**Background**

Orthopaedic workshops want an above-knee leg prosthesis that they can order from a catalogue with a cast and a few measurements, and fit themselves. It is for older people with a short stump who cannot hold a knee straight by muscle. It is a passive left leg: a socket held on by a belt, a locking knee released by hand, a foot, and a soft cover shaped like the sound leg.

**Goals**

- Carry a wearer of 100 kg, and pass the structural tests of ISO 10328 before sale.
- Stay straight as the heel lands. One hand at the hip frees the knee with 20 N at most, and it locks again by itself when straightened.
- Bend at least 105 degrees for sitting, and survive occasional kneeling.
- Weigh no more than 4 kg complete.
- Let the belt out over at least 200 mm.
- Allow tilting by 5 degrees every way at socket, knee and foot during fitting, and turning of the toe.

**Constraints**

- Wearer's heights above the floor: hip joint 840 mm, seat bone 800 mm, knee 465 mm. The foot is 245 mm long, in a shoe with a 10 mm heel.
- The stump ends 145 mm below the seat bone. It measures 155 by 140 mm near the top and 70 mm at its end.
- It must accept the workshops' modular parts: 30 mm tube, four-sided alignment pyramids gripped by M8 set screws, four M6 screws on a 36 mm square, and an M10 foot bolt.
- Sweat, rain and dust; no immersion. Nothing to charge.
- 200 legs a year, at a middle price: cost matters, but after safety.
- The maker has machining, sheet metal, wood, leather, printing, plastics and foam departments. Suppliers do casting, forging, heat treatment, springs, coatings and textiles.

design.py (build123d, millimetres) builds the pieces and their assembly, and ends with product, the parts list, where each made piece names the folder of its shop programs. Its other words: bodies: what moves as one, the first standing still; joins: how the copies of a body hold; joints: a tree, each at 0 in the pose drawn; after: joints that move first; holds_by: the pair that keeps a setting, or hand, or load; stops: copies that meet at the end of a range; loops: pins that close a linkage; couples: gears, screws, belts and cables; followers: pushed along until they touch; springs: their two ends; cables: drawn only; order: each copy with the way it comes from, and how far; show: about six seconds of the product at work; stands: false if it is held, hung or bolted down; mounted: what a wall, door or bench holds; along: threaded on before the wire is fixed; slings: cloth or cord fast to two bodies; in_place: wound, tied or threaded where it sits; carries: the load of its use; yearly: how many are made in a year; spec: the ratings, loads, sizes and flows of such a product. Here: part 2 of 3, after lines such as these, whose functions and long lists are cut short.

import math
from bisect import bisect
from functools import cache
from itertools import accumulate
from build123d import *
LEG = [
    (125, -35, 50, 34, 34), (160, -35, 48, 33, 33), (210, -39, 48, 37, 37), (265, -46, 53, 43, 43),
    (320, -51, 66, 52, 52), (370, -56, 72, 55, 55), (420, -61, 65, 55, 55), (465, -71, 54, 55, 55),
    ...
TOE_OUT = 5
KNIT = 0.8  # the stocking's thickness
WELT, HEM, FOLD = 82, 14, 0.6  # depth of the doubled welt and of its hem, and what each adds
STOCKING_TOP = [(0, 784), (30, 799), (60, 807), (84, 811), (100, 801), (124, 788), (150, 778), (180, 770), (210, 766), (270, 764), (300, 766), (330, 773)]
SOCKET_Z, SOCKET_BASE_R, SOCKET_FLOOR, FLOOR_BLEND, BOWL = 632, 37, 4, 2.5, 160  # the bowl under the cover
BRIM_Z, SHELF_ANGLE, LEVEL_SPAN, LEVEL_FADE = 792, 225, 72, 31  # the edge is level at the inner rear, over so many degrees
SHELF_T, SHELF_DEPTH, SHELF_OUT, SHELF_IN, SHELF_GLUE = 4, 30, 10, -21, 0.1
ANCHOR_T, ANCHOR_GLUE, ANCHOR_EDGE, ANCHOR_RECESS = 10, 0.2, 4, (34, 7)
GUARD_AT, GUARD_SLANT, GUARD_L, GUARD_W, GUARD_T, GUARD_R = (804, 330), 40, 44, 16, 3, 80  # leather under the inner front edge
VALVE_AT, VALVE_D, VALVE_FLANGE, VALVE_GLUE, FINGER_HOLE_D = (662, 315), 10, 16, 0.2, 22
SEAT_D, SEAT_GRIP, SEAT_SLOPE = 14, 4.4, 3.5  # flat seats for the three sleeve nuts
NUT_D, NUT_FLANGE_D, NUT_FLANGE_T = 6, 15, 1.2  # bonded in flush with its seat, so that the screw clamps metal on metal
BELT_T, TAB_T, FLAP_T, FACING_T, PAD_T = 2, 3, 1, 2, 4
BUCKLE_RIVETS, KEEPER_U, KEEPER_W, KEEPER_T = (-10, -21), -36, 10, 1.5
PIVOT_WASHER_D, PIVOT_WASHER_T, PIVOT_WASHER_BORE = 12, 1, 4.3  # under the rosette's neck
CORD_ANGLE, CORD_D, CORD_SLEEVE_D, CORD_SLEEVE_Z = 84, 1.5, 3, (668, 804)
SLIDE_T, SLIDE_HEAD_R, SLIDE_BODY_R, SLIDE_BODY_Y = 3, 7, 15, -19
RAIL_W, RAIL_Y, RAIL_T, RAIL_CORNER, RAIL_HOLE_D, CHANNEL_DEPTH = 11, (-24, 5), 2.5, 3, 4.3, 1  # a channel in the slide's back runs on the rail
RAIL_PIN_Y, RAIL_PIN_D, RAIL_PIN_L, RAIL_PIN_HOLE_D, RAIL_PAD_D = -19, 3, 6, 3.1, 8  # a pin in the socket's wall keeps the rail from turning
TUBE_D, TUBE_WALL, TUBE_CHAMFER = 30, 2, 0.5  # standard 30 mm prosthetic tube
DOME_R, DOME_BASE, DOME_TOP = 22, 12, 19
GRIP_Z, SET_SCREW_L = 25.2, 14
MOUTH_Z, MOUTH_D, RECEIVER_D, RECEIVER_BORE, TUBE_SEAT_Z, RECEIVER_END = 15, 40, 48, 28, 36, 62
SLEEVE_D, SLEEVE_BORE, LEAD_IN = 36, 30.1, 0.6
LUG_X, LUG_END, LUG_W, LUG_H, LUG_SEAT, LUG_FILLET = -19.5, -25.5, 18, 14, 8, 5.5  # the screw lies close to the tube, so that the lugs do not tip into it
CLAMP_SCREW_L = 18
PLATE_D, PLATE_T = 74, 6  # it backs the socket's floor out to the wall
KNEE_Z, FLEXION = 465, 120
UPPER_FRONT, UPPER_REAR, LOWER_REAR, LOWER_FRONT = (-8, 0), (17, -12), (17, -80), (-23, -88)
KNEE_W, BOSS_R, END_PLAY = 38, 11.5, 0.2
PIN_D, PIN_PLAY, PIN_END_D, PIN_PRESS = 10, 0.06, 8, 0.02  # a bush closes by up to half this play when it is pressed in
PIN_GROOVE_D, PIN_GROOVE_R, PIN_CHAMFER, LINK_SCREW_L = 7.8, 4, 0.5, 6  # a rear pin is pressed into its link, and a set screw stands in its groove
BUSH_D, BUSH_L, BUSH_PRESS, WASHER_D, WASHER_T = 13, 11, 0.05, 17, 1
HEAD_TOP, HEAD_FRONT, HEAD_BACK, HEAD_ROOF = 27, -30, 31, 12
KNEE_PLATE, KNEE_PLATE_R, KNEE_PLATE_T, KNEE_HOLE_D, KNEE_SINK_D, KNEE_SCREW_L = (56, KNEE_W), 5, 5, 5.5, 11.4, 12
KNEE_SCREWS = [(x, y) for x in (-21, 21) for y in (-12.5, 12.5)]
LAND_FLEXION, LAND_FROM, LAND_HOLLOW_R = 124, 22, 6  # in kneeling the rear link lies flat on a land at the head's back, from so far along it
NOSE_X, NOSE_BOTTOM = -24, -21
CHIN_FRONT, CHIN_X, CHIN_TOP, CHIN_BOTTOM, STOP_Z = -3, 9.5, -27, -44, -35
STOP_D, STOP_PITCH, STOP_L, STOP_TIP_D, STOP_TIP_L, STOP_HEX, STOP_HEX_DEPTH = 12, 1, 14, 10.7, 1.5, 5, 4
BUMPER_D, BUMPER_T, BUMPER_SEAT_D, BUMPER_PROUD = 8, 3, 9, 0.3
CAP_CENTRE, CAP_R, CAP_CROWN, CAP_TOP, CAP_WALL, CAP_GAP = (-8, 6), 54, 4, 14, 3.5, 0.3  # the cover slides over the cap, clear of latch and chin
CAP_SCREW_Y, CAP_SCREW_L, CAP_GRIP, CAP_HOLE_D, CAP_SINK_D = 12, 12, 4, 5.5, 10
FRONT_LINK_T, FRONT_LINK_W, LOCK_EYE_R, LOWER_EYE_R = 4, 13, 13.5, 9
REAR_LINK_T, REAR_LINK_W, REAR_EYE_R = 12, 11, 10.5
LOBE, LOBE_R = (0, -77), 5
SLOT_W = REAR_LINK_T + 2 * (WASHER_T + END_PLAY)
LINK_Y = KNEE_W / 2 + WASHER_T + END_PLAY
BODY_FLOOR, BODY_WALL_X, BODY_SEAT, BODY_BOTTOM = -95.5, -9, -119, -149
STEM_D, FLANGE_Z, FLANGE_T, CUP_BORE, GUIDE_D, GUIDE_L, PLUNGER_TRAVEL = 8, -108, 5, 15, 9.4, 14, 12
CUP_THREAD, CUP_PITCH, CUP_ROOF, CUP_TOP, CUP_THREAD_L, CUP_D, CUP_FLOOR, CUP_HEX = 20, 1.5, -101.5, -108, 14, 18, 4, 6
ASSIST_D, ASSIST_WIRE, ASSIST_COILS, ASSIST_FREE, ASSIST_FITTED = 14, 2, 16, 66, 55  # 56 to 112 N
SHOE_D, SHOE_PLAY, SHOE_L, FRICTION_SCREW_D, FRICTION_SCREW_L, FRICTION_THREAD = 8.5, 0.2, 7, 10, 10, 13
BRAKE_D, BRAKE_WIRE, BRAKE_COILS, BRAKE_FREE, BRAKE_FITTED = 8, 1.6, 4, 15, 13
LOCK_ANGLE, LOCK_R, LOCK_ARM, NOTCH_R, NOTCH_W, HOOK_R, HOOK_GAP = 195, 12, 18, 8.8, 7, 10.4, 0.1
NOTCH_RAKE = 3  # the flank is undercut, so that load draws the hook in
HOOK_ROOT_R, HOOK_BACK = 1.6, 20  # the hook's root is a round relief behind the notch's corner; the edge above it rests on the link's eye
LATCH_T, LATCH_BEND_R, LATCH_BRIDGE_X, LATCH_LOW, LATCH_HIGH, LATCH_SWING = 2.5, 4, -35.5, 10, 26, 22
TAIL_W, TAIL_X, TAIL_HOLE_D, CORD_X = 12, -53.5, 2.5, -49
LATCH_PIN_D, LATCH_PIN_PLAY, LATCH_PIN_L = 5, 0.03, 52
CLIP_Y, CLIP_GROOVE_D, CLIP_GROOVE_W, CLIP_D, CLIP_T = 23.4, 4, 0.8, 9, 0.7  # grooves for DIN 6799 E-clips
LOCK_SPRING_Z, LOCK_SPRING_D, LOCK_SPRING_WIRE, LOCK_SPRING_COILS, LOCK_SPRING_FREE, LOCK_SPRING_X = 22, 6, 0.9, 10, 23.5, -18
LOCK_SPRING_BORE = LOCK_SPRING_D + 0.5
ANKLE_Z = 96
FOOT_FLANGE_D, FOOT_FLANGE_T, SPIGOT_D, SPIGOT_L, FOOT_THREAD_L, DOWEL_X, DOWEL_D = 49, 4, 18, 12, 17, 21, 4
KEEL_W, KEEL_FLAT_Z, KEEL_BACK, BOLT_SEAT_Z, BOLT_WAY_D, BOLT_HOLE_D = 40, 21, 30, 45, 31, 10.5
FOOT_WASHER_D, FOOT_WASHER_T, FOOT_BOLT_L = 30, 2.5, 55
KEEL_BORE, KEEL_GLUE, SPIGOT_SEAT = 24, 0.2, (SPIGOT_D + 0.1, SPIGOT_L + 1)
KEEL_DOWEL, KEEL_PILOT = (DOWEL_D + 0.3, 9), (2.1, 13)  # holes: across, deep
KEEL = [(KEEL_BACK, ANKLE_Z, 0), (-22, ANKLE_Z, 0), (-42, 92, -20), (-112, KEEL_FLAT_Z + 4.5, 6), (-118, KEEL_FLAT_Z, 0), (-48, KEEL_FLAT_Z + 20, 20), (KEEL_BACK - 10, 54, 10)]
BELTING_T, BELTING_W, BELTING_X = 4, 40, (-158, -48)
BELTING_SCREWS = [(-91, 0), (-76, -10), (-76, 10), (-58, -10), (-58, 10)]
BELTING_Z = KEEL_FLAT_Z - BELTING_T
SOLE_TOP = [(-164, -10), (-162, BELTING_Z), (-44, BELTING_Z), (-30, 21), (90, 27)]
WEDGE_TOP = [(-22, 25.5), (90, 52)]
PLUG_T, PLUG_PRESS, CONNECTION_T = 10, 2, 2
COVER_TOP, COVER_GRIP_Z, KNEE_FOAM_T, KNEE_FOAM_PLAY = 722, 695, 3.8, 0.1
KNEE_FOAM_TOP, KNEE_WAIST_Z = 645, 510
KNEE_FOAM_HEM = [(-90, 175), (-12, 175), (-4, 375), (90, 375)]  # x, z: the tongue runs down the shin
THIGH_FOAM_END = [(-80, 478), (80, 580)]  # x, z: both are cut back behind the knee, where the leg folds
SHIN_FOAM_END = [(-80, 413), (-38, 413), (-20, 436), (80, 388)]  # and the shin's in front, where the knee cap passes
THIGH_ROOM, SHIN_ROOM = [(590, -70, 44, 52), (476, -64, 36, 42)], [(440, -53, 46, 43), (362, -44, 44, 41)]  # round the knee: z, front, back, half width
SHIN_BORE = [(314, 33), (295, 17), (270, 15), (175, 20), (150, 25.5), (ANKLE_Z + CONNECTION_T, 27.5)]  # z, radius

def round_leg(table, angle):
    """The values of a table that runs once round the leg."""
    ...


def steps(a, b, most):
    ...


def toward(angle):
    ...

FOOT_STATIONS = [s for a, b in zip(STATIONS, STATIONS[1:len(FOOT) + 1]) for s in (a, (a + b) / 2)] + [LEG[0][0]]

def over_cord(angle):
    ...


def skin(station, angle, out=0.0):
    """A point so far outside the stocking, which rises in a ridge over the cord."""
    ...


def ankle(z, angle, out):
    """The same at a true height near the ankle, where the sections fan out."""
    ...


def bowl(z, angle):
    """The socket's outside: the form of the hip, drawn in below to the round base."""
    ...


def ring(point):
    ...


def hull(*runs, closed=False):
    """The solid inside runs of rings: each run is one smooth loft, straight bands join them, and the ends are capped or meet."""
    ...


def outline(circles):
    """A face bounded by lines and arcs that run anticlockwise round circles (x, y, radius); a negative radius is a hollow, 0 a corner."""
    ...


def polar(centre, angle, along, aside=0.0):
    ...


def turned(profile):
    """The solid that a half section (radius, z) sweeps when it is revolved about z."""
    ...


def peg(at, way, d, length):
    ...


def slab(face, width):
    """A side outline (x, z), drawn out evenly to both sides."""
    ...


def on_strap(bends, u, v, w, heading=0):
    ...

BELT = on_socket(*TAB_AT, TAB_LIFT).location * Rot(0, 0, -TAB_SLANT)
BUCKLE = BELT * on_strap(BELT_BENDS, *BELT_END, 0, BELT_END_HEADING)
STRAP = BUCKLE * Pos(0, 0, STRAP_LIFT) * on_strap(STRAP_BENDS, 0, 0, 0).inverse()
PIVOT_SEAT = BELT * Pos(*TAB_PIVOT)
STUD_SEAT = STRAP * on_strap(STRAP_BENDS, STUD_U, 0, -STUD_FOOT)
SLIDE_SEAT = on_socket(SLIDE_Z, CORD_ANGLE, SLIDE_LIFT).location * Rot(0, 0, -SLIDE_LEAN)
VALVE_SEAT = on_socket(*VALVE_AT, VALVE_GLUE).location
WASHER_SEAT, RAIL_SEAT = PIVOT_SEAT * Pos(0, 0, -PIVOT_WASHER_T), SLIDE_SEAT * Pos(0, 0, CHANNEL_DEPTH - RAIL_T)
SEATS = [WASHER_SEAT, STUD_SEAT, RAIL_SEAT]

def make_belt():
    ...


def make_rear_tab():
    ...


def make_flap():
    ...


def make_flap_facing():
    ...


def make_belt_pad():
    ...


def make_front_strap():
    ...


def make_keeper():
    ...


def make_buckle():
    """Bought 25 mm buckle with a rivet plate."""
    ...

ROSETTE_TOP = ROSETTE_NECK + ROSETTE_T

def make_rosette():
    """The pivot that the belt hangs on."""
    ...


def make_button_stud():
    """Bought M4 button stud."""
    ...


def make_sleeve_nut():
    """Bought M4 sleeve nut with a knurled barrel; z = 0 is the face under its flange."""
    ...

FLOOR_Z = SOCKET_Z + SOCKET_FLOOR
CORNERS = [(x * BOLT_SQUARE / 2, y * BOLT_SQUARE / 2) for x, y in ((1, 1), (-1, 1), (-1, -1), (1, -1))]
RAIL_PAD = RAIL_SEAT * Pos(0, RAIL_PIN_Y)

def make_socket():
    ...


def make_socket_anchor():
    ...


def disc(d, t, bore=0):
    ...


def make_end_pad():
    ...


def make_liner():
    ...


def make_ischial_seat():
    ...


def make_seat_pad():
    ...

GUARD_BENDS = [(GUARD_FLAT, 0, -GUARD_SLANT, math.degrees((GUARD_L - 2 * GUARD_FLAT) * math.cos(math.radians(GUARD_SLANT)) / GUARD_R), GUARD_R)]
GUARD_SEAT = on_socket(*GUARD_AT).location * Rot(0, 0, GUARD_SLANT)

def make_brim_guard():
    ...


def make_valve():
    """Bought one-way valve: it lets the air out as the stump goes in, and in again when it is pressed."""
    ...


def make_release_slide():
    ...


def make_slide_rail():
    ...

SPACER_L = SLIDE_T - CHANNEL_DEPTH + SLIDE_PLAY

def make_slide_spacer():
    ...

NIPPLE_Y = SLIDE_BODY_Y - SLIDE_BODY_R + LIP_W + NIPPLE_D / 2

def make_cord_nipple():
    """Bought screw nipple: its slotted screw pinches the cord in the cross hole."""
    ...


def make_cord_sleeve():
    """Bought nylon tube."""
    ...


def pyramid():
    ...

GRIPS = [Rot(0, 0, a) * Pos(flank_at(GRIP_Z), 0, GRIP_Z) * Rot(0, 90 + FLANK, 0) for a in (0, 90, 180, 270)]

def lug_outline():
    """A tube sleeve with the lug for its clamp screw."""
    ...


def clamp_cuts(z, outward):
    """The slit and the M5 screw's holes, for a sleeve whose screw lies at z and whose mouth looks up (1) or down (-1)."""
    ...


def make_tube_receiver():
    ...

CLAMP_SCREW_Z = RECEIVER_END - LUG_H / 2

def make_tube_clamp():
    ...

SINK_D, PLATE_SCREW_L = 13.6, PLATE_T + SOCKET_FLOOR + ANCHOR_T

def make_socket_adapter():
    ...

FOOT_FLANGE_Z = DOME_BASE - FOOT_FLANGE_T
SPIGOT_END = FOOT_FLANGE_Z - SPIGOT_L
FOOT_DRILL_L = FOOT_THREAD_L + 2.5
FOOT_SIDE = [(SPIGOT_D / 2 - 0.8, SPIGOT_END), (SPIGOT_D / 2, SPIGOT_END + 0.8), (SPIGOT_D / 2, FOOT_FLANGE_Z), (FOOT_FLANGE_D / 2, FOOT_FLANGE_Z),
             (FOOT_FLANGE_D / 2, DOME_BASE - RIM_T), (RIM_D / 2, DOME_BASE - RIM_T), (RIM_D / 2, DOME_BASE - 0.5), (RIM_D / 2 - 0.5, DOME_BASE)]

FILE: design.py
def make_foot_adapter():
    top = pyramid()
    with BuildPart() as adapter:
        add(turned([(0, SPIGOT_END), *FOOT_SIDE, (0, DOME_BASE)]))
        add(top)
        add([peg((0, 0, SPIGOT_END), (0, 0, 1), 10, FOOT_THREAD_L), peg((0, 0, SPIGOT_END), (0, 0, 1), 8.5, FOOT_DRILL_L),
             peg((DOWEL_X, 0, FOOT_FLANGE_Z), (0, 0, 1), DOWEL_D, FOOT_FLANGE_T)], mode=Mode.SUBTRACT)
    return adapter.part


FOOT_DOME_Z = ANKLE_Z - FOOT_FLANGE_Z
KNEE_DOME_Z = KNEE_Z + HEAD_TOP + KNEE_PLATE_T - DOME_BASE
SOCKET_DOME_Z = SOCKET_Z - PLATE_T + DOME_BASE
SHIN_TUBE_L = KNEE_Z + BODY_SEAT - FOOT_DOME_Z - TUBE_SEAT_Z
THIGH_TUBE_L = SOCKET_DOME_Z - KNEE_DOME_Z - 2 * TUBE_SEAT_Z


def tube(length):
    with BuildPart() as part:
        add(disc(TUBE_D, length, TUBE_D - 2 * TUBE_WALL))
        chamfer(part.edges().filter_by(GeomType.CIRCLE).group_by(SortBy.RADIUS)[-1], TUBE_CHAMFER)
    return part.part


def make_shin_tube():
    return tube(SHIN_TUBE_L)


def make_thigh_tube():
    return tube(THIGH_TUBE_L)


# ================================================================ knee
def at_lock(outward, upward):
    """A point outward from the upper front pivot along the notch's flank, and upward from that flank."""
    return polar(UPPER_FRONT, LOCK_ANGLE, outward, -upward)


LATCH_PIVOT = at_lock(LOCK_R, LOCK_ARM)
HEAD_SLOT_X = UPPER_REAR[0] - REAR_EYE_R - 0.5


def across_knee(spot, d, width=KNEE_W):
    return peg((spot[0], -width / 2, spot[1]), (0, 1, 0), d, width)


def head_outline():
    way = linkage(LAND_FLEXION) - 90
    x, z = polar(UPPER_REAR, way, 0, REAR_LINK_W / 2)
    land = [(*polar((x, z), way, LAND_FROM, -LAND_HOLLOW_R), -LAND_HOLLOW_R), (HEAD_BACK, z + (HEAD_BACK - x) * math.tan(math.radians(way)), 0)]
    return outline([(HEAD_BACK, HEAD_TOP, 0), (HEAD_FRONT, HEAD_TOP, 0), (HEAD_FRONT + 6, LATCH_PIVOT[1], 6), (NOSE_X - 6, 1.5, -6), (NOSE_X + 3, NOSE_BOTTOM + 3, 3),
                    (CHIN_FRONT - 6, NOSE_BOTTOM - 6, -6), (CHIN_FRONT + 1, CHIN_BOTTOM + 1, 1), (CHIN_X - 2, CHIN_BOTTOM + 2, 2), (CHIN_X + 5.5, CHIN_TOP - 2.1, -5.5), (*UPPER_REAR, BOSS_R), *land])


BRAKE_Z = UPPER_REAR[1]
CAP_SCREWS = [(NOSE_X, side * CAP_SCREW_Y, BRAKE_Z) for side in (-1, 1)]
CAP_THREAD = CAP_SCREW_L - CAP_GRIP + 1
KNEE_THREAD = KNEE_SCREW_L - KNEE_PLATE_T + 1
SLOT_CORNER = 4.5


def make_knee_head():
    block = slab(head_outline(), KNEE_W)
    with BuildPart() as head:
        add(block)
        with BuildSketch(Plane.YZ.offset(HEAD_SLOT_X)):
            with Locations((0, (CHIN_TOP + HEAD_ROOF) / 2)):
                RectangleRounded(SLOT_W, HEAD_ROOF - CHIN_TOP, SLOT_CORNER)
        extrude(amount=KNEE_W, mode=Mode.SUBTRACT)
        add([across_knee(UPPER_FRONT, BUSH_D), across_knee(UPPER_REAR, BUSH_D), across_knee(LATCH_PIVOT, LATCH_PIN_D),
             peg((CHIN_FRONT, 0, STOP_Z), (1, 0, 0), STOP_D, CHIN_X - CHIN_FRONT + 1), peg((LOCK_SPRING_X, 0, LOCK_SPRING_Z), (-1, 0, 0), LOCK_SPRING_BORE, 20)], mode=Mode.SUBTRACT)
        add([peg((NOSE_X, 0, BRAKE_Z), (1, 0, 0), FRICTION_SCREW_D, FRICTION_THREAD), peg((NOSE_X, 0, BRAKE_Z), (1, 0, 0), SHOE_D, HEAD_SLOT_X - NOSE_X),
             *[peg(spot, (1, 0, 0), d, depth) for spot in CAP_SCREWS for d, depth in ((5, CAP_THREAD), (4.2, CAP_THREAD + 2.5))],
             *[peg((*spot, HEAD_TOP), (0, 0, -1), d, depth) for spot in KNEE_SCREWS for d, depth in ((5, KNEE_THREAD), (4.2, KNEE_THREAD + 1.5))]], mode=Mode.SUBTRACT)
    return head.part


def make_knee_adapter():
    top = pyramid()
    with BuildPart() as adapter:
        with BuildSketch(Plane.XY.offset(DOME_BASE - KNEE_PLATE_T)):
            RectangleRounded(*KNEE_PLATE, KNEE_PLATE_R)
        extrude(amount=KNEE_PLATE_T)
        add(top)
        with Locations(*[(x, y, DOME_BASE) for x, y in KNEE_SCREWS]):
            CounterSinkHole(KNEE_HOLE_D / 2, KNEE_SINK_D / 2, KNEE_PLATE_T, 90)
    return adapter.part


def crowned(r):
    """A barrel across the knee, of that radius in the middle."""
    half = KNEE_W / 2
    with BuildSketch() as side:
        with BuildLine():
            ThreePointArc((r - CAP_CROWN, -half), (r, 0), (r - CAP_CROWN, half))
            Polyline((r - CAP_CROWN, half), (0, half), (0, -half), (r - CAP_CROWN, -half))
        make_face()
    return Pos(CAP_CENTRE[0], 0, CAP_CENTRE[1]) * Solid.revolve(side.sketch.face(), 360, Axis.Y)


def make_knee_cap():
    front, low, chin, under_nose = CAP_CENTRE[0] - CAP_R - 1, CAP_CENTRE[1] - CAP_R - 1, CHIN_FRONT - CAP_GAP, NOSE_BOTTOM - CAP_GAP
    side = slab(outline([(front, CAP_TOP, 0), (front, low, 0), (chin, low, 0), (chin - 6, under_nose - 6, 6), (NOSE_X + 2, under_nose + 2, -2),
                         (NOSE_X, UPPER_FRONT[1] - 2, 0), (TAIL_X + 4, UPPER_FRONT[1] - 2, 0), (TAIL_X + 4, CAP_TOP, 0)]), KNEE_W)
    barrel, hood = crowned(CAP_R), crowned(CAP_R - CAP_WALL).split(Plane.XY.offset(UPPER_FRONT[1] - 2))
    with BuildPart() as cap:
        add(barrel)
        add(side, mode=Mode.INTERSECT)
        add(hood, mode=Mode.SUBTRACT)
        fillet(cap.faces().sort_by(Axis.Z)[-1].edges().sort_by(SortBy.LENGTH)[-2:], CAP_WALL / 3)
        add([peg(spot, (-1, 0, 0), CAP_HOLE_D, CAP_GRIP) for spot in CAP_SCREWS], mode=Mode.SUBTRACT)
        with BuildSketch(Plane.YZ.offset(NOSE_X - CAP_GRIP)):
            with Locations(*[spot[1:] for spot in CAP_SCREWS]):
                RegularPolygon(CAP_SINK_D / 2, 8, major_radius=False, rotation=22.5)
        extrude(amount=-CAP_R, mode=Mode.SUBTRACT)
    return cap.part


def body_outline():
    edge = SLEEVE_D / 2
    return outline([(edge, BODY_SEAT, 0), (edge + 10, -104, -10), (*LOWER_REAR, BOSS_R), (-4, -60, -17), (*LOWER_FRONT, BOSS_R), (-edge - 10, -110, -10), (-edge, BODY_SEAT, 0)])


BODY_SCREW_Z = BODY_BOTTOM + LUG_H / 2
CUP_THREAD_END = CUP_ROOF - 3


def make_knee_body():
    block, lug = slab(body_outline(), KNEE_W), lug_outline()
    with BuildPart() as body:
        add(block)
        add(peg((0, 0, BODY_BOTTOM), (0, 0, 1), SLEEVE_D, BODY_SEAT - BODY_BOTTOM))
        extrude(Pos(0, 0, BODY_BOTTOM) * lug, LUG_H, dir=(0, 0, 1))
        with BuildSketch(Plane.XY.offset(BODY_FLOOR)):
            with Locations((BODY_WALL_X + KNEE_W, 0)):
                RectangleRounded(2 * KNEE_W, SLOT_W, SLOT_CORNER)
        extrude(amount=KNEE_W, mode=Mode.SUBTRACT)
        add(turned([(0, BODY_BOTTOM), (SLEEVE_BORE / 2 + LEAD_IN, BODY_BOTTOM), (SLEEVE_BORE / 2, BODY_BOTTOM + LEAD_IN), (SLEEVE_BORE / 2, BODY_SEAT), (CUP_THREAD / 2, BODY_SEAT),
                    (CUP_THREAD / 2, CUP_THREAD_END), ((CUP_THREAD - CUP_PITCH) / 2, CUP_THREAD_END), ((CUP_THREAD - CUP_PITCH) / 2, CUP_ROOF), (STEM_D / 2, CUP_ROOF),
                    (STEM_D / 2, BODY_FLOOR), (0, BODY_FLOOR)]), mode=Mode.SUBTRACT)
        add([across_knee(LOWER_FRONT, BUSH_D), across_knee(LOWER_REAR, BUSH_D), *clamp_cuts(BODY_SCREW_Z, -1)], mode=Mode.SUBTRACT)
    return body.part


NOTCH_CORNER, WAIST_R = 1.6, 6


def waist(eye, way, eye_r, width, side):
    """The hollow between a link's eye and its shank, which leaves the eye along way."""
    aside = width / 2 + WAIST_R
    return *polar(eye, way, math.sqrt((eye_r + WAIST_R + 0.01) ** 2 - aside ** 2), side * aside), -WAIST_R


def front_link_blank():
    down = math.degrees(math.atan2(LOWER_FRONT[1] - UPPER_FRONT[1], LOWER_FRONT[0] - UPPER_FRONT[0]))
    return outline([(*UPPER_FRONT, LOCK_EYE_R), waist(UPPER_FRONT, down, LOCK_EYE_R, FRONT_LINK_W, -1), waist(LOWER_FRONT, down + 180, LOWER_EYE_R, FRONT_LINK_W, 1),
                    (*LOWER_FRONT, LOWER_EYE_R), waist(LOWER_FRONT, down + 180, LOWER_EYE_R, FRONT_LINK_W, -1), waist(UPPER_FRONT, down, LOCK_EYE_R, FRONT_LINK_W, 1)])


def notch_outline():
    corner = Pos(*at_lock(LOCK_EYE_R, 0)) * Rot(0, 0, LOCK_ANGLE + NOTCH_RAKE)
    return (corner * Pos(NOTCH_R + 5 - LOCK_EYE_R, NOTCH_W / 2) * RectangleRounded(10, NOTCH_W, NOTCH_CORNER)).face()


def make_front_link():
    shape, notch = front_link_blank(), notch_outline()
    with BuildPart() as link:
        with BuildSketch():
            add(shape)
            add(notch, mode=Mode.SUBTRACT)
            with Locations(UPPER_FRONT, LOWER_FRONT):
                Circle(PIN_END_D / 2, mode=Mode.SUBTRACT)
        extrude(amount=FRONT_LINK_T)
    return link.part


def rear_link_outline():
    eye = lambda at, way, side: waist(at, way, REAR_EYE_R, REAR_LINK_W, side)
    return outline([(*UPPER_REAR, REAR_EYE_R), eye(UPPER_REAR, -90, -1), (eye(LOWER_REAR, 90, 1)[0], LOBE[1] + 11, -WAIST_R), (*LOBE, LOBE_R), (LOBE[0] + 3.4, LOBE[1] - 8, -3.5),
                    (*LOWER_REAR, REAR_EYE_R), eye(LOWER_REAR, 90, -1), eye(UPPER_REAR, -90, 1)])


REAR_EYE_D = PIN_D - PIN_PLAY - PIN_PRESS


def make_rear_link():
    shape = rear_link_outline()
    with BuildPart() as link:
        with BuildSketch():
            add(shape)
            with Locations(UPPER_REAR, LOWER_REAR):
                Circle(REAR_EYE_D / 2, mode=Mode.SUBTRACT)
        extrude(amount=REAR_LINK_T)
        add([peg((*eye, REAR_LINK_T / 2), (1, 0, 0), 4, 2 * REAR_EYE_R) for eye in (UPPER_REAR, LOWER_REAR)], mode=Mode.SUBTRACT)
    return link.part


JOURNAL_R, PIN_END_L, PIN_THREAD_L = (PIN_D - PIN_PLAY) / 2, FRONT_LINK_T - 0.2, 10
REAR_PIN_L = KNEE_W - 0.4
LINK_SCREW_TIP = PIN_GROOVE_D / 2 + 0.27  # where the rim of its point meets the groove


def front_pin_profile(extra=0.0):
    """One half, from the end face to the middle; extra is the stock left for grinding."""
    end, r = LINK_Y + PIN_END_L, (PIN_END_D + PIN_PRESS) / 2 + extra
    return [(r - 0.4, end), (r, end - 0.7), (r, LINK_Y), (JOURNAL_R + extra - 0.3, LINK_Y), (JOURNAL_R + extra, LINK_Y - 0.3)]


def make_front_pin():
    end = LINK_Y + PIN_END_L
    half = [(2.1, end - PIN_THREAD_L), (2.5, end - PIN_THREAD_L), (2.5, end), *front_pin_profile()]
    with BuildPart() as pin:
        add(turned(half + [(r, -z) for r, z in half[::-1]]))
    return pin.part


def make_rear_pin():
    with BuildPart() as pin:
        Cylinder(JOURNAL_R, REAR_PIN_L)
        chamfer(pin.edges().filter_by(GeomType.CIRCLE), PIN_CHAMFER)
        Torus(PIN_GROOVE_D / 2 + PIN_GROOVE_R, PIN_GROOVE_R, mode=Mode.SUBTRACT)
    return pin.part


BUSH_SIDE = [((BUSH_D + BUSH_PRESS) / 2, 0), ((BUSH_D + BUSH_PRESS) / 2, BUSH_L - 0.8), ((BUSH_D + BUSH_PRESS) / 2 - 0.4, BUSH_L)]


def make_bush():
    with BuildPart() as bush:
        add(turned([(PIN_D / 2, 0), *BUSH_SIDE, (PIN_D / 2, BUSH_L)]))
    return bush.part


WASHER_BORE = PIN_D + 0.3


def make_thrust_washer():
    return disc(WASHER_D, WASHER_T, WASHER_BORE)


def make_bumper():
    return disc(BUMPER_D, BUMPER_T)


STOP_X = UPPER_REAR[0] - REAR_LINK_W / 2 - BUMPER_PROUD
BUMPER_DEPTH = BUMPER_T - BUMPER_PROUD
STOP_SIDE = [(STOP_TIP_D / 2, 0), (STOP_TIP_D / 2, 0.65 - STOP_TIP_L), (STOP_D / 2, -STOP_TIP_L), (STOP_D / 2, 0.8 - STOP_L), (STOP_D / 2 - 0.8, -STOP_L)]


def make_stop_screw():
    """z = 0 is its rim."""
    with BuildPart() as stop:
        add(turned([(0, -BUMPER_DEPTH), (BUMPER_SEAT_D / 2, -BUMPER_DEPTH), (BUMPER_SEAT_D / 2, 0), *STOP_SIDE, (0, -STOP_L)]))
        with BuildSketch(Plane.XY.offset(-STOP_L)):
            RegularPolygon(STOP_HEX / 2, 6, major_radius=False)
        extrude(amount=STOP_HEX_DEPTH, mode=Mode.SUBTRACT)
        add(peg((0, 0, -STOP_L), (0, 0, 1), STOP_HEX - 0.01, STOP_HEX_DEPTH + 2), mode=Mode.SUBTRACT)
    return stop.part


SHOE_X = UPPER_REAR[0] - REAR_EYE_R - SHOE_L


def make_friction_shoe():
    return disc(SHOE_D - SHOE_PLAY, SHOE_L)


def make_friction_spring():
    return disc(BRAKE_D, BRAKE_FITTED, BRAKE_D - 2 * BRAKE_WIRE)


STEM_TOP, SPRING_TOP = LOBE[1] - LOBE_R, FLANGE_Z - FLANGE_T
PLUNGER_SIDE = [(STEM_D / 2 - 0.55, STEM_TOP), (STEM_D / 2 - 0.05, STEM_TOP - 0.5), (STEM_D / 2 - 0.05, FLANGE_Z), (CUP_BORE / 2 - 0.15, FLANGE_Z), (CUP_BORE / 2 - 0.15, SPRING_TOP),
                (GUIDE_D / 2, SPRING_TOP), (GUIDE_D / 2, SPRING_TOP - GUIDE_L + 1), (GUIDE_D / 2 - 1, SPRING_TOP - GUIDE_L)]


def make_plunger():
    with BuildPart() as plunger:
        add(turned([(0, STEM_TOP), *PLUNGER_SIDE, (0, SPRING_TOP - GUIDE_L)]))
    return plunger.part


CUP_SEAT = SPRING_TOP - ASSIST_FITTED
CUP_SIDE = [(CUP_THREAD / 2 - 1, CUP_TOP), (CUP_THREAD / 2, CUP_TOP - 1), (CUP_THREAD / 2, CUP_TOP - CUP_THREAD_L + 1), (CUP_D / 2, CUP_TOP - CUP_THREAD_L), (CUP_D / 2, CUP_SEAT - CUP_FLOOR)]


def make_spring_adjuster():
    """A threaded cup, turned with a hexagon key through the shin tube."""
    with BuildPart() as cup:
        add(turned([(0, CUP_SEAT), (CUP_BORE / 2, CUP_SEAT), (CUP_BORE / 2, CUP_TOP), *CUP_SIDE, (0, CUP_SEAT - CUP_FLOOR)]))
        with BuildSketch(Plane.XY.offset(CUP_SEAT)):
            RegularPolygon(CUP_HEX / 2, 6, major_radius=False)
        extrude(amount=-CUP_FLOOR, mode=Mode.SUBTRACT)
    return cup.part


def make_assist_spring():
    return disc(ASSIST_D, ASSIST_FITTED, ASSIST_D - 2 * ASSIST_WIRE)


LOCK_SPRING_FITTED = LOCK_SPRING_X - LATCH_BRIDGE_X


def make_latch_spring():
    return disc(LOCK_SPRING_D, LOCK_SPRING_FITTED, LOCK_SPRING_D - 2 * LOCK_SPRING_WIRE)


LATCH_Y = LINK_Y + 0.2
CHEEK_X = LATCH_BRIDGE_X + LATCH_BEND_R
TAIL_ROOT = LATCH_LOW - 2
TAIL_Z = TAIL_ROOT - LATCH_BEND_R - LATCH_T


def cheek_outline():
    """One side of the latch, from its bend to the hook."""
    return outline([(CHEEK_X, LATCH_HIGH, 0), (CHEEK_X, LATCH_LOW, 0), (*at_lock(HOOK_BACK, -1.5), 3.5), (*at_lock(12.2, -5), 0), (*at_lock(HOOK_R, -3.2), 0), (*at_lock(HOOK_R, -HOOK_GAP), 0),
                    (*at_lock(LOCK_EYE_R, HOOK_ROOT_R - HOOK_GAP), -HOOK_ROOT_R), (*LATCH_PIVOT, 6.5), (CHEEK_X + 4, LATCH_HIGH - 4, 4)])


def make_latch():
    cheek, t, r = cheek_outline(), LATCH_T, LATCH_BEND_R
    front = LATCH_BRIDGE_X - t
    with BuildPart() as latch:
        with BuildSketch(Plane.XY.offset(LATCH_LOW)):
            with Locations((LATCH_BRIDGE_X + LATCH_Y, 0)):
                RectangleRounded(2 * (LATCH_Y + t), 2 * (LATCH_Y + t), r + t)
                RectangleRounded(2 * LATCH_Y, 2 * LATCH_Y, r, mode=Mode.SUBTRACT)
            with Locations((CHEEK_X, 0)):
                Rectangle(4 * LATCH_Y, 4 * LATCH_Y, align=(Align.MIN, Align.CENTER), mode=Mode.SUBTRACT)
        extrude(amount=LATCH_HIGH - LATCH_LOW)
        with Locations(*[(0, side * (LATCH_Y + t / 2), 0) for side in (-1, 1)]):
            add(slab(cheek, t))
        add(slab(outline([(front, LATCH_LOW, 0), (front - r, TAIL_ROOT, -r), (TAIL_X, TAIL_Z + t, 0), (TAIL_X, TAIL_Z, 0), (front - r, TAIL_ROOT, r + t), (LATCH_BRIDGE_X, LATCH_LOW, 0)]), TAIL_W))
        add([across_knee(LATCH_PIVOT, LATCH_PIN_D, 2 * KNEE_W), peg((CORD_X, 0, TAIL_Z), (0, 0, 1), TAIL_HOLE_D, t)], mode=Mode.SUBTRACT)
    return latch.part


LATCH_PIN_R = (LATCH_PIN_D - LATCH_PIN_PLAY) / 2


def make_latch_pin():
    r, end, root = LATCH_PIN_R, LATCH_PIN_L / 2, CLIP_GROOVE_D / 2
    half = [(0, end), (r - PIN_CHAMFER, end), (r, end - PIN_CHAMFER), (r, CLIP_Y + CLIP_GROOVE_W), (root, CLIP_Y + CLIP_GROOVE_W), (root, CLIP_Y), (r, CLIP_Y)]
    with BuildPart() as pin:
        add(turned(half + [(r, -z) for r, z in half[::-1]]))
    return pin.part


def linkage(flexion):
    """How far the rear link has turned on the head at a flexion of the knee."""
    a, b, c, d = (complex(*p) for p in (UPPER_FRONT, UPPER_REAR, LOWER_REAR, LOWER_FRONT))
    way = lambda v: math.degrees(math.atan2(v.imag, v.real))
    span = d - c - (a - b) * complex(*polar((0, 0), -flexion, 1))
    rock = way(span) - math.degrees(math.acos((abs(b - c) ** 2 + abs(span) ** 2 - abs(a - d) ** 2) / (2 * abs(b - c) * abs(span)))) - way(b - c)
    return round((flexion + rock) % 360)


# ================================================================ foot
def foot_rings():
    """The foot under the stocking, in its own frame, to a little above the ankle."""
    return [ring(lambda a: skin(s, a, -KNIT).rotate(Axis.Z, -TOE_OUT)) for s in FOOT_STATIONS]


@cache
def last():
    return hull(foot_rings())


def under(line):
    """All that lies under a line (x, z) seen from the side."""
    return slab(outline([(line[0][0], -20, 0), (line[-1][0], -20, 0), *[(x, z, 0) for x, z in line[::-1]]]), 200)


def keel_outline():
    return outline(KEEL)


def bolt_way(start=-5):
    return peg((0, 0, start), (0, 0, 1), BOLT_WAY_D, BOLT_SEAT_Z - start)


def belting_outline():
    (toe, back), r = BELTING_X, BELTING_W / 2
    return outline([(toe + r, 0, r), (back - 3, 3 - r, 3), (back - 3, r - 3, 3)])


def make_keel():
    block = slab(keel_outline(), KEEL_W)
    with BuildPart() as keel:
        add(block)
        add([bolt_way(), peg((0, 0, BOLT_SEAT_Z), (0, 0, 1), KEEL_BORE, ANKLE_Z), peg((DOWEL_X, 0, ANKLE_Z), (0, 0, -1), *KEEL_DOWEL),
             *[peg((*spot, KEEL_FLAT_Z), (0, 0, 1), *KEEL_PILOT) for spot in BELTING_SCREWS]], mode=Mode.SUBTRACT)
    return keel.part


KEEL_SLEEVE_SIDE = [((KEEL_BORE - KEEL_GLUE) / 2 - out, z) for out, z in ((0, ANKLE_Z), (0, BOLT_SEAT_Z + LEAD_IN), (LEAD_IN, BOLT_SEAT_Z))]
KEEL_SLEEVE_BORE = [(SPIGOT_SEAT[0] / 2 + LEAD_IN, ANKLE_Z), (SPIGOT_SEAT[0] / 2, ANKLE_Z - LEAD_IN), (SPIGOT_SEAT[0] / 2, ANKLE_Z - SPIGOT_SEAT[1]), (BOLT_HOLE_D / 2, ANKLE_Z - SPIGOT_SEAT[1])]


def make_keel_sleeve():
    with BuildPart() as sleeve:
        add(turned([*KEEL_SLEEVE_SIDE, (BOLT_HOLE_D / 2, BOLT_SEAT_Z), *KEEL_SLEEVE_BORE[::-1]]))
    return sleeve.part


def make_toe_belting():
    shape = belting_outline()
    with BuildPart() as belting:
        with BuildSketch():
            add(shape)
            with Locations(*BELTING_SCREWS):
                Circle(1.7, mode=Mode.SUBTRACT)
        extrude(amount=BELTING_T)
    return belting.part


def foot_inserts():
    """The room that keel and belting take in the foam."""
    return slab(keel_outline(), KEEL_W) + Solid.extrude(Pos(0, 0, KEEL_FLAT_Z) * belting_outline(), (0, 0, -BELTING_T))


def above_ankle():
    return Solid.make_box(200, 200, 60, Plane((-100, -100, ANKLE_Z)))


def make_foot():
    tools = [above_ankle(), under(SOLE_TOP) + under(WEDGE_TOP), foot_inserts(), bolt_way()]
    whole = last()
    with BuildPart() as foot:
        add(whole)
        for tool in tools:
            add(tool, mode=Mode.SUBTRACT)
    return foot.part


def make_heel_wedge():
    whole, room = last(), under(WEDGE_TOP) - under(SOLE_TOP) - bolt_way()
    with BuildPart() as wedge:
        add(whole)
        add(room, mode=Mode.INTERSECT)
    return wedge.part


def make_sole():
    whole, room = last(), under(SOLE_TOP) - bolt_way()
    with BuildPart() as sole:
        add(whole)
        add(room, mode=Mode.INTERSECT)
    return sole.part


def make_bolt_plug():
    return disc(BOLT_WAY_D + PLUG_PRESS, PLUG_T)


def connection_outline():
    return Face(ring(lambda a: ankle(ANKLE_Z + CONNECTION_T, a, -KNIT) - Vector(0, 0, ANKLE_Z + CONNECTION_T)))


def make_connection_plate():
    shape = connection_outline()
    with BuildPart() as plate:
        with BuildSketch():
            add(shape)
            Circle(FOOT_FLANGE_D / 2 + 0.2, mode=Mode.SUBTRACT)
        extrude(amount=CONNECTION_T, dir=(0, 0, 1))
    return plate.part


# ================================================================ cover and stocking
def foam_rings(low, high, out=-KNIT, most=18):
    return [ring(lambda a: skin(z, a, out)) for z in steps(low, high, most)]


LAP_IN = -KNIT - KNEE_FOAM_T
LAP_BED = LAP_IN - KNEE_FOAM_PLAY
TONGUE_Z, HEM_Z = KNEE_FOAM_HEM[0][1], KNEE_FOAM_HEM[-1][1]


def ovals(rows):
    return [[ring(lambda a: Vector(toward(a).X * (back if toward(a).X > 0 else -front), half * toward(a).Y, z))] for z, front, back, half in rows]


def thigh_room():
    """Inside the thigh section: it grips the socket, with a groove for the cord, and runs down clear of the adapters."""
    grip = [ring(lambda a: bowl(z, a) + toward(a) * ((CORD_SLEEVE_D + 0.6) * over_cord(a))) for z in steps(COVER_TOP, COVER_GRIP_Z, 9)]
    return [grip, *ovals(THIGH_ROOM)]


def thigh_outside():
    return [foam_rings(THIGH_ROOM[-1][0], KNEE_FOAM_TOP, LAP_BED), foam_rings(KNEE_FOAM_TOP, COVER_TOP, most=13)]


def shin_outside():
    """The calf, and the bed that the knee section slides on."""
    low = [ring(lambda a: ankle(ANKLE_Z + CONNECTION_T + rise, a, -KNIT)) for rise in (0, 4, 10, 19, 31, 46)]
    calf = hull(low + foam_rings(LEG[1][0] + 2, HEM_Z + 5)) & under(KNEE_FOAM_HEM)
    return calf + (hull(foam_rings(TONGUE_Z - 5, SHIN_ROOM[0][0], LAP_BED)) & under(SHIN_FOAM_END))


def shin_room():
    return ovals(SHIN_ROOM + [(z, -r, r, r) for z, r in SHIN_BORE])


def sleeve_rings(out):
    return foam_rings(TONGUE_Z - 5, KNEE_FOAM_TOP, out)


def finger_hole():
    """The valve is pressed through it and the stocking."""
    return peg(VALVE_SEAT.position - Vector(0, 25, 0), (0, 1, 0), FINGER_HOLE_D, 70)


def make_thigh_foam():
    blank, offcut = hull(*thigh_outside(), *thigh_room(), closed=True), under(THIGH_FOAM_END)
    with BuildPart() as foam:
        add(blank)
        add([offcut, finger_hole()], mode=Mode.SUBTRACT)
    return foam.part


def make_knee_foam():
    blank, offcut = hull(sleeve_rings(-KNIT), sleeve_rings(LAP_IN)[::-1], closed=True), under(KNEE_FOAM_HEM)
    with BuildPart() as foam:
        add(blank)
        add(offcut, mode=Mode.SUBTRACT)
    return foam.part


def make_shin_foam():
    blank, room = shin_outside(), hull(*shin_room())
    with BuildPart() as foam:
        add(blank)
        add(room, mode=Mode.SUBTRACT)
    return foam.part


def make_stocking():
    """Bought cosmetic stocking, as it sits on the leg."""
    calm = 620
    top = lambda a: round_leg(STOCKING_TOP, a)[0]
    band = lambda upper, lower, out: [ring(lambda a: skin(top(a) - down, a, out)) for down in steps(lower, upper, 14)]

    def leg(out):
        return ([ring(lambda a: skin(s, a, out)) for s in FOOT_STATIONS + steps(LEG[0][0], calm, 20)[1:]]
                + [ring(lambda a: skin(calm + (top(a) - WELT - calm) * t, a, out)) for t in steps(0, 1, 0.2)[1:]])

    inside = leg(-KNIT) + band(0, WELT, -KNIT)[1:]
    with BuildPart() as stocking:
        add(hull(leg(0), band(HEM, WELT, FOLD), band(0, HEM, 2 * FOLD), inside[::-1]))
    return stocking.part


# ================================================================ standard parts
def hex_socket(key, top, depth):
    return Solid.extrude(Pos(0, 0, top) * Face(Wire.make_polygon([polar((0, 0), 60 * k, key / math.sqrt(3)) for k in range(6)])), (0, 0, -depth))


def screw(d, length, head, key):
    """head: its half section, from the axis to the shank."""
    with BuildPart() as part:
        add(turned([*head, (d / 2, -length + 0.6), (d / 2 - 0.6, -length), (0, -length)]))
        add(hex_socket(key, head[0][1], 0.45 * d), mode=Mode.SUBTRACT)
    return part.part


def cap_screw(d, length, head_d, key):
    return screw(d, length, [(0, d), (head_d / 2 - d / 10, d), (head_d / 2, 0.9 * d), (head_d / 2, 0), (d / 2, 0)], key)


def button_screw(d, length, key):
    return screw(d, length, [(0, 0.55 * d), (0.4 * d, 0.55 * d), (0.7 * d, 0.4 * d), (0.95 * d, 0.1 * d), (0.95 * d, 0), (d / 2, 0)], key)


def sunk_screw(d, length, key):
    return screw(d, length, [(0, 0), (1.12 * d, 0), (d / 2, -0.62 * d)], key)


def set_screw(d, length):
    return screw(d, length, [(0, 0), (d / 2, 0)], d / 2)


def make_wood_screw():
    with BuildPart() as part:
        add(turned([(0, 0), (3, 0), (1.5, -1.5), (1.5, -12.4), (0.1, -16), (0, -16)]))
    return part.part


def make_dowel(d, length):
    with BuildPart() as part:
        add(turned([(0, 0), (d / 2 - 0.5, 0), (d / 2, 0.5), (d / 2, length - 0.5), (d / 2 - 0.5, length), (0, length)]))
    return part.part


def make_e_clip():
    with BuildPart() as clip:
        with BuildSketch():
            Circle(CLIP_D / 2)
            Circle(CLIP_GROOVE_D / 2, mode=Mode.SUBTRACT)
            Rectangle(CLIP_D, 0.84 * CLIP_GROOVE_D, align=(Align.MIN, Align.CENTER), mode=Mode.SUBTRACT)
        extrude(amount=CLIP_T)
    return clip.part

RIVET_GRIP = BELT_T + 1 + 0.8


def make_rivet():
    head = [(0, 2.4), (1.6, 2.1), (2.8, 1.2), (3.5, 0), (2, 0)]
    with BuildPart() as part:
        add(turned(head + [(r, -RIVET_GRIP - z) for r, z in head[::-1]]))
    return part.part


# ================================================================ places
FLIP = Rot(180, 0, 0)
KNEE = Pos(0, 0, KNEE_Z)
TOE = Rot(0, 0, TOE_OUT)
KNEE_DOME, SOCKET_DOME, FOOT_DOME = Pos(0, 0, KNEE_DOME_Z), Pos(0, 0, SOCKET_DOME_Z) * FLIP, TOE * Pos(0, 0, FOOT_DOME_Z)
PIVOTS = [UPPER_FRONT, UPPER_REAR, LOWER_FRONT, LOWER_REAR]


def on_pivot(spot, y, side):
    """On a knee axis, y out from the middle, looking outward on that side (-1 is the outer side)."""
    return KNEE * Pos(spot[0], side * y, spot[1]) * Rot(-90 * side, 0, 0)


def from_front(x, z, y=0):
    """At a point of the knee, looking backward."""
    return KNEE * Pos(x, y, z) * Rot(0, 90, 0)


def knee_point(spot):
    return [spot[0], 0, KNEE_Z + spot[1]]


if __name__ == "__main__":
    bush, washer, front_pin, rear_pin, front_link = make_bush(), make_thrust_washer(), make_front_pin(), make_rear_pin(), make_front_link()
    tube_receiver, sleeve_nut, rivet, wood_screw = make_tube_receiver(), make_sleeve_nut(), make_rivet(), make_wood_screw()
    pyramid_screw, plate_screw, pin_screw, link_screw = set_screw(8, SET_SCREW_L), sunk_screw(6, PLATE_SCREW_L, 4), button_screw(5, 8, 3), set_screw(4, LINK_SCREW_L)
    clamp_screw, latch_washer, rivet_washer, e_clip = cap_screw(5, CLAMP_SCREW_L, 8.5, 4), disc(10, 1, 5.3), disc(9, 0.8, 4.3), make_e_clip()
    nose_screw, knee_screw = button_screw(5, CAP_SCREW_L, 3), sunk_screw(5, KNEE_SCREW_L, 3)
    assembly = Compound(children=[
        Location() * make_socket(),  # Socket-1
        Pos(0, 0, FLOOR_Z) * make_socket_anchor(),  # Socket anchor-1
        Pos(0, 0, FLOOR_Z + ANCHOR_T) * make_end_pad(),  # End pad-1
        Location() * make_liner(),  # Liner-1
        Location() * make_ischial_seat(),  # Ischial seat-1
        Pos(0, 0, BRIM_Z + SHELF_T) * make_seat_pad(),  # Seat pad-1
        GUARD_SEAT * on_strap(GUARD_BENDS, GUARD_L / 2, 0, 0).inverse() * make_brim_guard(),  # Brim guard-1
        VALVE_SEAT * make_valve(),  # Valve-1
        *[seat * Pos(0, 0, -SEAT_GRIP) * sleeve_nut for seat in SEATS],  # Sleeve nut
        BELT * make_belt(),  # Belt-1
        BELT * make_rear_tab(),  # Rear tab-1
        BELT * make_flap(),  # Flap-1
        BELT * make_flap_facing(),  # Flap facing-1
        BELT * make_belt_pad(),  # Belt pad-1
        WASHER_SEAT * disc(PIVOT_WASHER_D, PIVOT_WASHER_T, PIVOT_WASHER_BORE),  # Rosette washer-1
        PIVOT_SEAT * make_rosette(),  # Rosette-1
        PIVOT_SEAT * Pos(0, 0, ROSETTE_TOP - 0.12) * sunk_screw(4, 14, 2.5),  # Rosette screw-1
        BUCKLE * make_buckle(),  # Buckle-1
        *[BUCKLE * Pos(u, 0, BELT_T + 1) * rivet for u in BUCKLE_RIVETS],  # Buckle rivet
        *[BUCKLE * Pos(u, 0, -0.8) * rivet_washer for u in BUCKLE_RIVETS],  # Rivet washer
        BUCKLE * Pos(KEEPER_U, 0, 0) * make_keeper(),  # Keeper-1
        STRAP * make_front_strap(),  # Front strap-1
        STUD_SEAT * make_button_stud(),  # Button stud-1
        SLIDE_SEAT * make_release_slide(),  # Release slide-1
        SLIDE_SEAT * Pos(0, NIPPLE_Y + 0.01, SLIDE_T) * make_cord_nipple(),  # Cord nipple-1
        RAIL_SEAT * make_slide_rail(),  # Slide rail-1
        RAIL_PAD * Pos(0, 0, RAIL_T - 0.2 - RAIL_PIN_L) * make_dowel(RAIL_PIN_D, RAIL_PIN_L),  # Rail pin-1
        RAIL_SEAT * Pos(0, 0, RAIL_T) * make_slide_spacer(),  # Slide spacer-1
        RAIL_SEAT * Pos(0, 0, RAIL_T + SPACER_L) * button_screw(4, 10, 2.5),  # Slide screw-1
        Location() * make_cord_sleeve(),  # Cord sleeve-1
        SOCKET_DOME * make_socket_adapter(),  # Socket adapter-1
        *[SOCKET_DOME * Pos(x, y, DOME_BASE - 0.08) * plate_screw for x, y in CORNERS],  # Adapter screw
        *[dome * tube_receiver for dome in (SOCKET_DOME, FOOT_DOME)],  # Tube receiver
        KNEE_DOME * Pos(0, 0, TUBE_SEAT_Z) * make_thigh_tube(),  # Thigh tube-1
        KNEE_DOME * make_tube_clamp(),  # Tube clamp-1
        *[dome * grip * Pos(0, 0, SET_SCREW_L) * pyramid_screw for dome in (SOCKET_DOME, KNEE_DOME, FOOT_DOME) for grip in GRIPS],  # Pyramid screw
        *[Pos(LUG_X, -LUG_SEAT, z) * Rot(90, 0, 0) * clamp_screw for z in (KNEE_DOME_Z + CLAMP_SCREW_Z, KNEE_Z + BODY_SCREW_Z)],  # Clamp screw
        KNEE * make_knee_head(),  # Knee head-1
        KNEE_DOME * make_knee_adapter(),  # Knee adapter-1
        *[KNEE_DOME * Pos(x, y, DOME_BASE - 0.1) * knee_screw for x, y in KNEE_SCREWS],  # Knee adapter screw
        KNEE * make_knee_body(),  # Knee body-1
        *[on_pivot((0, 0), y, -1) * front_link for y in (LINK_Y, -LINK_Y - FRONT_LINK_T)],  # Front link
        on_pivot((0, 0), -REAR_LINK_T / 2, -1) * make_rear_link(),  # Rear link-1
        *[on_pivot(spot, 0, -1) * front_pin for spot in (UPPER_FRONT, LOWER_FRONT)],  # Front pin
        *[on_pivot(spot, 0, -1) * rear_pin for spot in (UPPER_REAR, LOWER_REAR)],  # Rear pin
        *[on_pivot(spot, KNEE_W / 2, side) * FLIP * bush for spot in PIVOTS for side in (-1, 1)],  # Bush
        *[on_pivot(spot, (KNEE_W if spot[0] < 0 else REAR_LINK_T) / 2 + END_PLAY / 2, side) * washer for spot in PIVOTS for side in (-1, 1)],  # Thrust washer
        *[on_pivot(spot, LINK_Y + FRONT_LINK_T, side) * pin_screw for spot in (UPPER_FRONT, LOWER_FRONT) for side in (-1, 1)],  # Pin screw
        *[Pos(knee_point(spot)) * Pos(LINK_SCREW_TIP + LINK_SCREW_L, 0, 0) * Rot(0, 90, 0) * link_screw for spot in (UPPER_REAR, LOWER_REAR)],  # Link screw
        from_front(STOP_X, STOP_Z) * make_stop_screw(),  # Stop screw-1
        from_front(STOP_X - BUMPER_DEPTH, STOP_Z) * make_bumper(),  # Bumper-1
        from_front(SHOE_X, BRAKE_Z) * make_friction_shoe(),  # Friction shoe-1
        from_front(SHOE_X - BRAKE_FITTED, BRAKE_Z) * make_friction_spring(),  # Friction spring-1
        from_front(SHOE_X - BRAKE_FITTED - FRICTION_SCREW_L, BRAKE_Z) * FLIP * set_screw(FRICTION_SCREW_D, FRICTION_SCREW_L),  # Friction screw-1
        KNEE * make_knee_cap(),  # Knee cap-1
        *[from_front(x - CAP_GRIP, z, y) * FLIP * nose_screw for x, y, z in CAP_SCREWS],  # Cap screw
        KNEE * make_plunger(),  # Plunger-1
        KNEE * Pos(0, 0, CUP_SEAT) * make_assist_spring(),  # Assist spring-1
        KNEE * make_spring_adjuster(),  # Spring adjuster-1
        KNEE * make_latch(),  # Latch-1
        on_pivot(LATCH_PIVOT, 0, -1) * make_latch_pin(),  # Latch pin-1
        *[on_pivot(LATCH_PIVOT, CLIP_Y + (CLIP_GROOVE_W - CLIP_T) / 2, side) * e_clip for side in (-1, 1)],  # Latch clip
        *[on_pivot(LATCH_PIVOT, KNEE_W / 2 + 0.15, side) * latch_washer for side in (-1, 1)],  # Latch washer
        from_front(LATCH_BRIDGE_X, LOCK_SPRING_Z) * make_latch_spring(),  # Latch spring-1
        FOOT_DOME * Pos(0, 0, TUBE_SEAT_Z) * make_shin_tube(),  # Shin tube-1
        FOOT_DOME * make_foot_adapter(),  # Foot adapter-1
        TOE * Pos(DOWEL_X, 0, ANKLE_Z + FOOT_FLANGE_T - 12) * make_dowel(DOWEL_D, 12),  # Foot dowel-1
        TOE * make_keel(),  # Keel-1
        Location() * make_keel_sleeve(),  # Keel sleeve-1
        TOE * Pos(0, 0, BELTING_Z) * make_toe_belting(),  # Toe belting-1
        *[TOE * Pos(*spot, BELTING_Z) * FLIP * wood_screw for spot in BELTING_SCREWS],  # Belting screw
        TOE * make_foot(),  # Foot-1
        TOE * make_heel_wedge(),  # Heel wedge-1
        TOE * make_sole(),  # Sole-1
        Pos(0, 0, BOLT_SEAT_Z - FOOT_WASHER_T) * disc(FOOT_WASHER_D, FOOT_WASHER_T, BOLT_HOLE_D),  # Foot washer-1
        Pos(0, 0, BOLT_SEAT_Z - FOOT_WASHER_T) * FLIP * cap_screw(10, FOOT_BOLT_L, 16, 8),  # Foot bolt-1
        Pos(0, 0, 12) * make_bolt_plug(),  # Bolt plug-1
        Pos(0, 0, ANKLE_Z) * make_connection_plate(),  # Connection plate-1
        Location() * make_thigh_foam(),  # Thigh foam-1
        Location() * make_knee_foam(),  # Knee foam-1
        Location() * make_shin_foam(),  # Shin foam-1
        Location() * make_stocking(),  # Stocking-1
    ])


def made(name, material, finish=None, **more):
    return name, {"folder": name.lower().replace(" ", "_"), "material": material, **({"finish": finish} if finish else {}), **more}


def copies(name, *numbers):
    return [f"{name}-{n}" for n in numbers]


def put(names, way, travel, **more):
    return {"put": [names] if isinstance(names, str) else names, "from": list(way), "travel": travel, **more}


def world(place, *point):
    return list((place * Pos(*point)).position)


def way_of(place, *way):
    return list(Vector(world(place, *way)) - place.position)


def set_screws(dome, first):
    return [put(f"Pyramid screw-{n}", way_of(dome * grip, 0, 0, 1), 20) for n, grip in enumerate(GRIPS, first)]


def thread(male, d, pitch, start, end):
    return {"male": male, "d": d, "pitch": pitch, "from": list(start), "to": list(end)}


UP, DOWN, FRONT, BACK, OUTER, INNER = (0, 0, 1), (0, 0, -1), (-1, 0, 0), (1, 0, 0), (0, -1, 0), (0, 1, 0)
ALLOY, SKIN_FOAM, HIDE, TAN_HIDE, FELT = "aluminium 7075-T6", "#b07a4c plastic", "#5a2508 leather", "#986434 leather", "#cdbb8e felt"
KNEE_RANGE, WEARER, BELT_PULL = linkage(FLEXION), 1000, 150

product = {
    "name": "Above-knee leg prosthesis with locking knee",
    "yearly": 200,  # liner, seat and tubes are made to each wearer's measure; one wearer's are drawn
    "pieces": dict([
        made("Socket", "PA6-GF30", "#8c4718 paint"),
        made("Socket anchor", ALLOY, "aluminium"),
        made("Liner", "foam", "#e6d8b8 plastic"),
        made("Ischial seat", "PETG", "#8c4718 plastic"),
        made("End pad", "foam", "#e6d8b8 plastic"),
        made("Seat pad", "foam", "#e6d8b8 plastic"),
        made("Brim guard", "leather", "#3a1606 leather"),
        made("Belt", "leather", TAN_HIDE),
        made("Rear tab", "leather", "#68310f leather"),
        made("Flap", "leather", TAN_HIDE),
        made("Flap facing", "felt", FELT),
        made("Belt pad", "felt", FELT),
        made("Keeper", "leather", HIDE),
        made("Front strap", "leather", HIDE),
        made("Rosette", "stainless steel 303"),
        made("Release slide", "acetal (POM)", "white plastic"),
        made("Slide rail", "aluminium 5052-H32", "black anodised aluminium"),
        made("Slide spacer", "stainless steel 303"),
        made("Socket adapter", "stainless steel 420"),
        made("Knee adapter", "stainless steel 420"),
        made("Tube receiver", ALLOY, "aluminium"),
        made("Tube clamp", ALLOY, "aluminium"),
        made("Thigh tube", ALLOY, "aluminium"),
        made("Shin tube", ALLOY, "aluminium"),
        made("Knee head", ALLOY, "aluminium", threads=[thread(False, STOP_D, STOP_PITCH, (CHIN_X, 0, STOP_Z), (CHIN_FRONT, 0, STOP_Z))]),
        made("Knee body", ALLOY, "aluminium", threads=[thread(False, CUP_THREAD, CUP_PITCH, (0, 0, BODY_SEAT), (0, 0, CUP_THREAD_END))]),
        made("Front link", "stainless steel 420"),
        made("Rear link", "stainless steel 420"),
        made("Front pin", "stainless steel 420"),
        made("Rear pin", "stainless steel 420"),
        made("Bush", "phosphor bronze"),
        made("Thrust washer", "acetal (POM)", "white plastic"),
        made("Bumper", "rubber NBR", "black rubber"),
        made("Stop screw", "stainless steel 303", threads=[thread(True, STOP_D, STOP_PITCH, (0, 0, -STOP_TIP_L), (0, 0, -STOP_L))]),
        made("Friction shoe", "phenolic laminate", "#6b4423 plastic"),
        made("Friction spring", "stainless steel 304"),
        made("Knee cap", "PETG", "black plastic"),
        made("Plunger", "acetal (POM)", "white plastic"),
        made("Assist spring", "stainless steel 304"),
        made("Spring adjuster", "brass C360", threads=[thread(True, CUP_THREAD, CUP_PITCH, (0, 0, CUP_TOP), (0, 0, CUP_TOP - CUP_THREAD_L))]),
        made("Latch", "stainless steel 420"),
        made("Latch pin", "stainless steel 420"),
        made("Latch spring", "stainless steel 304"),
        made("Foot adapter", "stainless steel 420"),
        made("Keel", "maple"),
        made("Keel sleeve", ALLOY, "aluminium"),
        made("Toe belting", "rubber NR", "dark grey rubber"),  # the rubber has canvas plies in it
        made("Foot", "foam", SKIN_FOAM),
        made("Heel wedge", "foam", SKIN_FOAM),
        made("Sole", "foam", SKIN_FOAM),
        made("Bolt plug", "foam", SKIN_FOAM),
        made("Connection plate", "ABS", SKIN_FOAM),
        made("Thigh foam", "foam", SKIN_FOAM),
        made("Knee foam", "foam", SKIN_FOAM),
        made("Shin foam", "foam", SKIN_FOAM),
    ]) | {
        "Stocking": {"bought": "cosmetic stocking, knitted nylon, thigh length", "material": "fabric", "finish": "#955e33 fabric", "grams": 45},
        "Valve": {"bought": "socket valve 10 mm, one-way with push release", "material": "ABS", "finish": "white plastic", "grams": 2},
        "Cord sleeve": {"bought": "nylon tube 3 x 2", "material": "PA6", "finish": "white plastic", "grams": 1},
        "Buckle": {"bought": "buckle 25 mm with rivet plate, nickel plated", "material": "steel", "finish": "chrome", "grams": 14},
        "Sleeve nut": {"bought": "sleeve nut M4, knurled, 15 mm flange", "material": "brass", "finish": "chrome", "grams": 2.2,
                       "threads": [thread(False, 4, 0.7, (0, 0, SEAT_GRIP), (0, 0, -NUT_FLANGE_T))]},
        "Button stud": {"bought": "button stud M4, nickel plated", "material": "brass", "finish": "chrome", "grams": 2.5,
                        "threads": [thread(True, 4, 0.7, (0, 0, 0), (0, 0, -5))]},
        "Cord nipple": {"bought": "screw nipple 5 x 5 for 1.5 mm cord", "material": "brass", "finish": "chrome", "grams": 0.8},
        "Rosette washer": {"bought": "large washer 4.3 x 12 x 1, ISO 7093", "material": "stainless steel", "finish": "stainless steel", "grams": 0.8},
        "Buckle rivet": {"bought": f"RIVET 4x{RIVET_GRIP:g}"},
        "Rivet washer": {"bought": "ISO7089 M4"},
        "Rosette screw": {"bought": "ISO10642 M4x14"},
        "Slide screw": {"bought": "ISO7380 M4x10"},
        "Adapter screw": {"bought": f"ISO10642 M6x{PLATE_SCREW_L}"},
        "Knee adapter screw": {"bought": f"ISO10642 M5x{KNEE_SCREW_L}"},
        "Pyramid screw": {"bought": f"ISO4026 M8x{SET_SCREW_L}"},
        "Clamp screw": {"bought": f"ISO4762 M5x{CLAMP_SCREW_L}"},
        "Pin screw": {"bought": "ISO7380 M5x8"},
        "Link screw": {"bought": f"ISO4026 M4x{LINK_SCREW_L}"},
        "Cap screw": {"bought": f"ISO7380 M5x{CAP_SCREW_L}"},
        "Friction screw": {"bought": f"ISO4026 M{FRICTION_SCREW_D}x{FRICTION_SCREW_L}"},
        "Latch clip": {"bought": f"DIN6799 {CLIP_GROOVE_D}"},
        "Latch washer": {"bought": "ISO7089 M5"},
        "Rail pin": {"bought": f"ISO2338 {RAIL_PIN_D}x{RAIL_PIN_L}"},
        "Foot dowel": {"bought": "ISO2338 4x12"},
        "Belting screw": {"bought": "WOOD 3x16", "finish": "stainless steel"},
        "Foot washer": {"bought": "large washer 10.5 x 30 x 2.5, ISO 7093", "material": "steel", "finish": "zinc steel", "grams": 12},
        "Foot bolt": {"bought": f"ISO4762 M10x{FOOT_BOLT_L}"},
    },
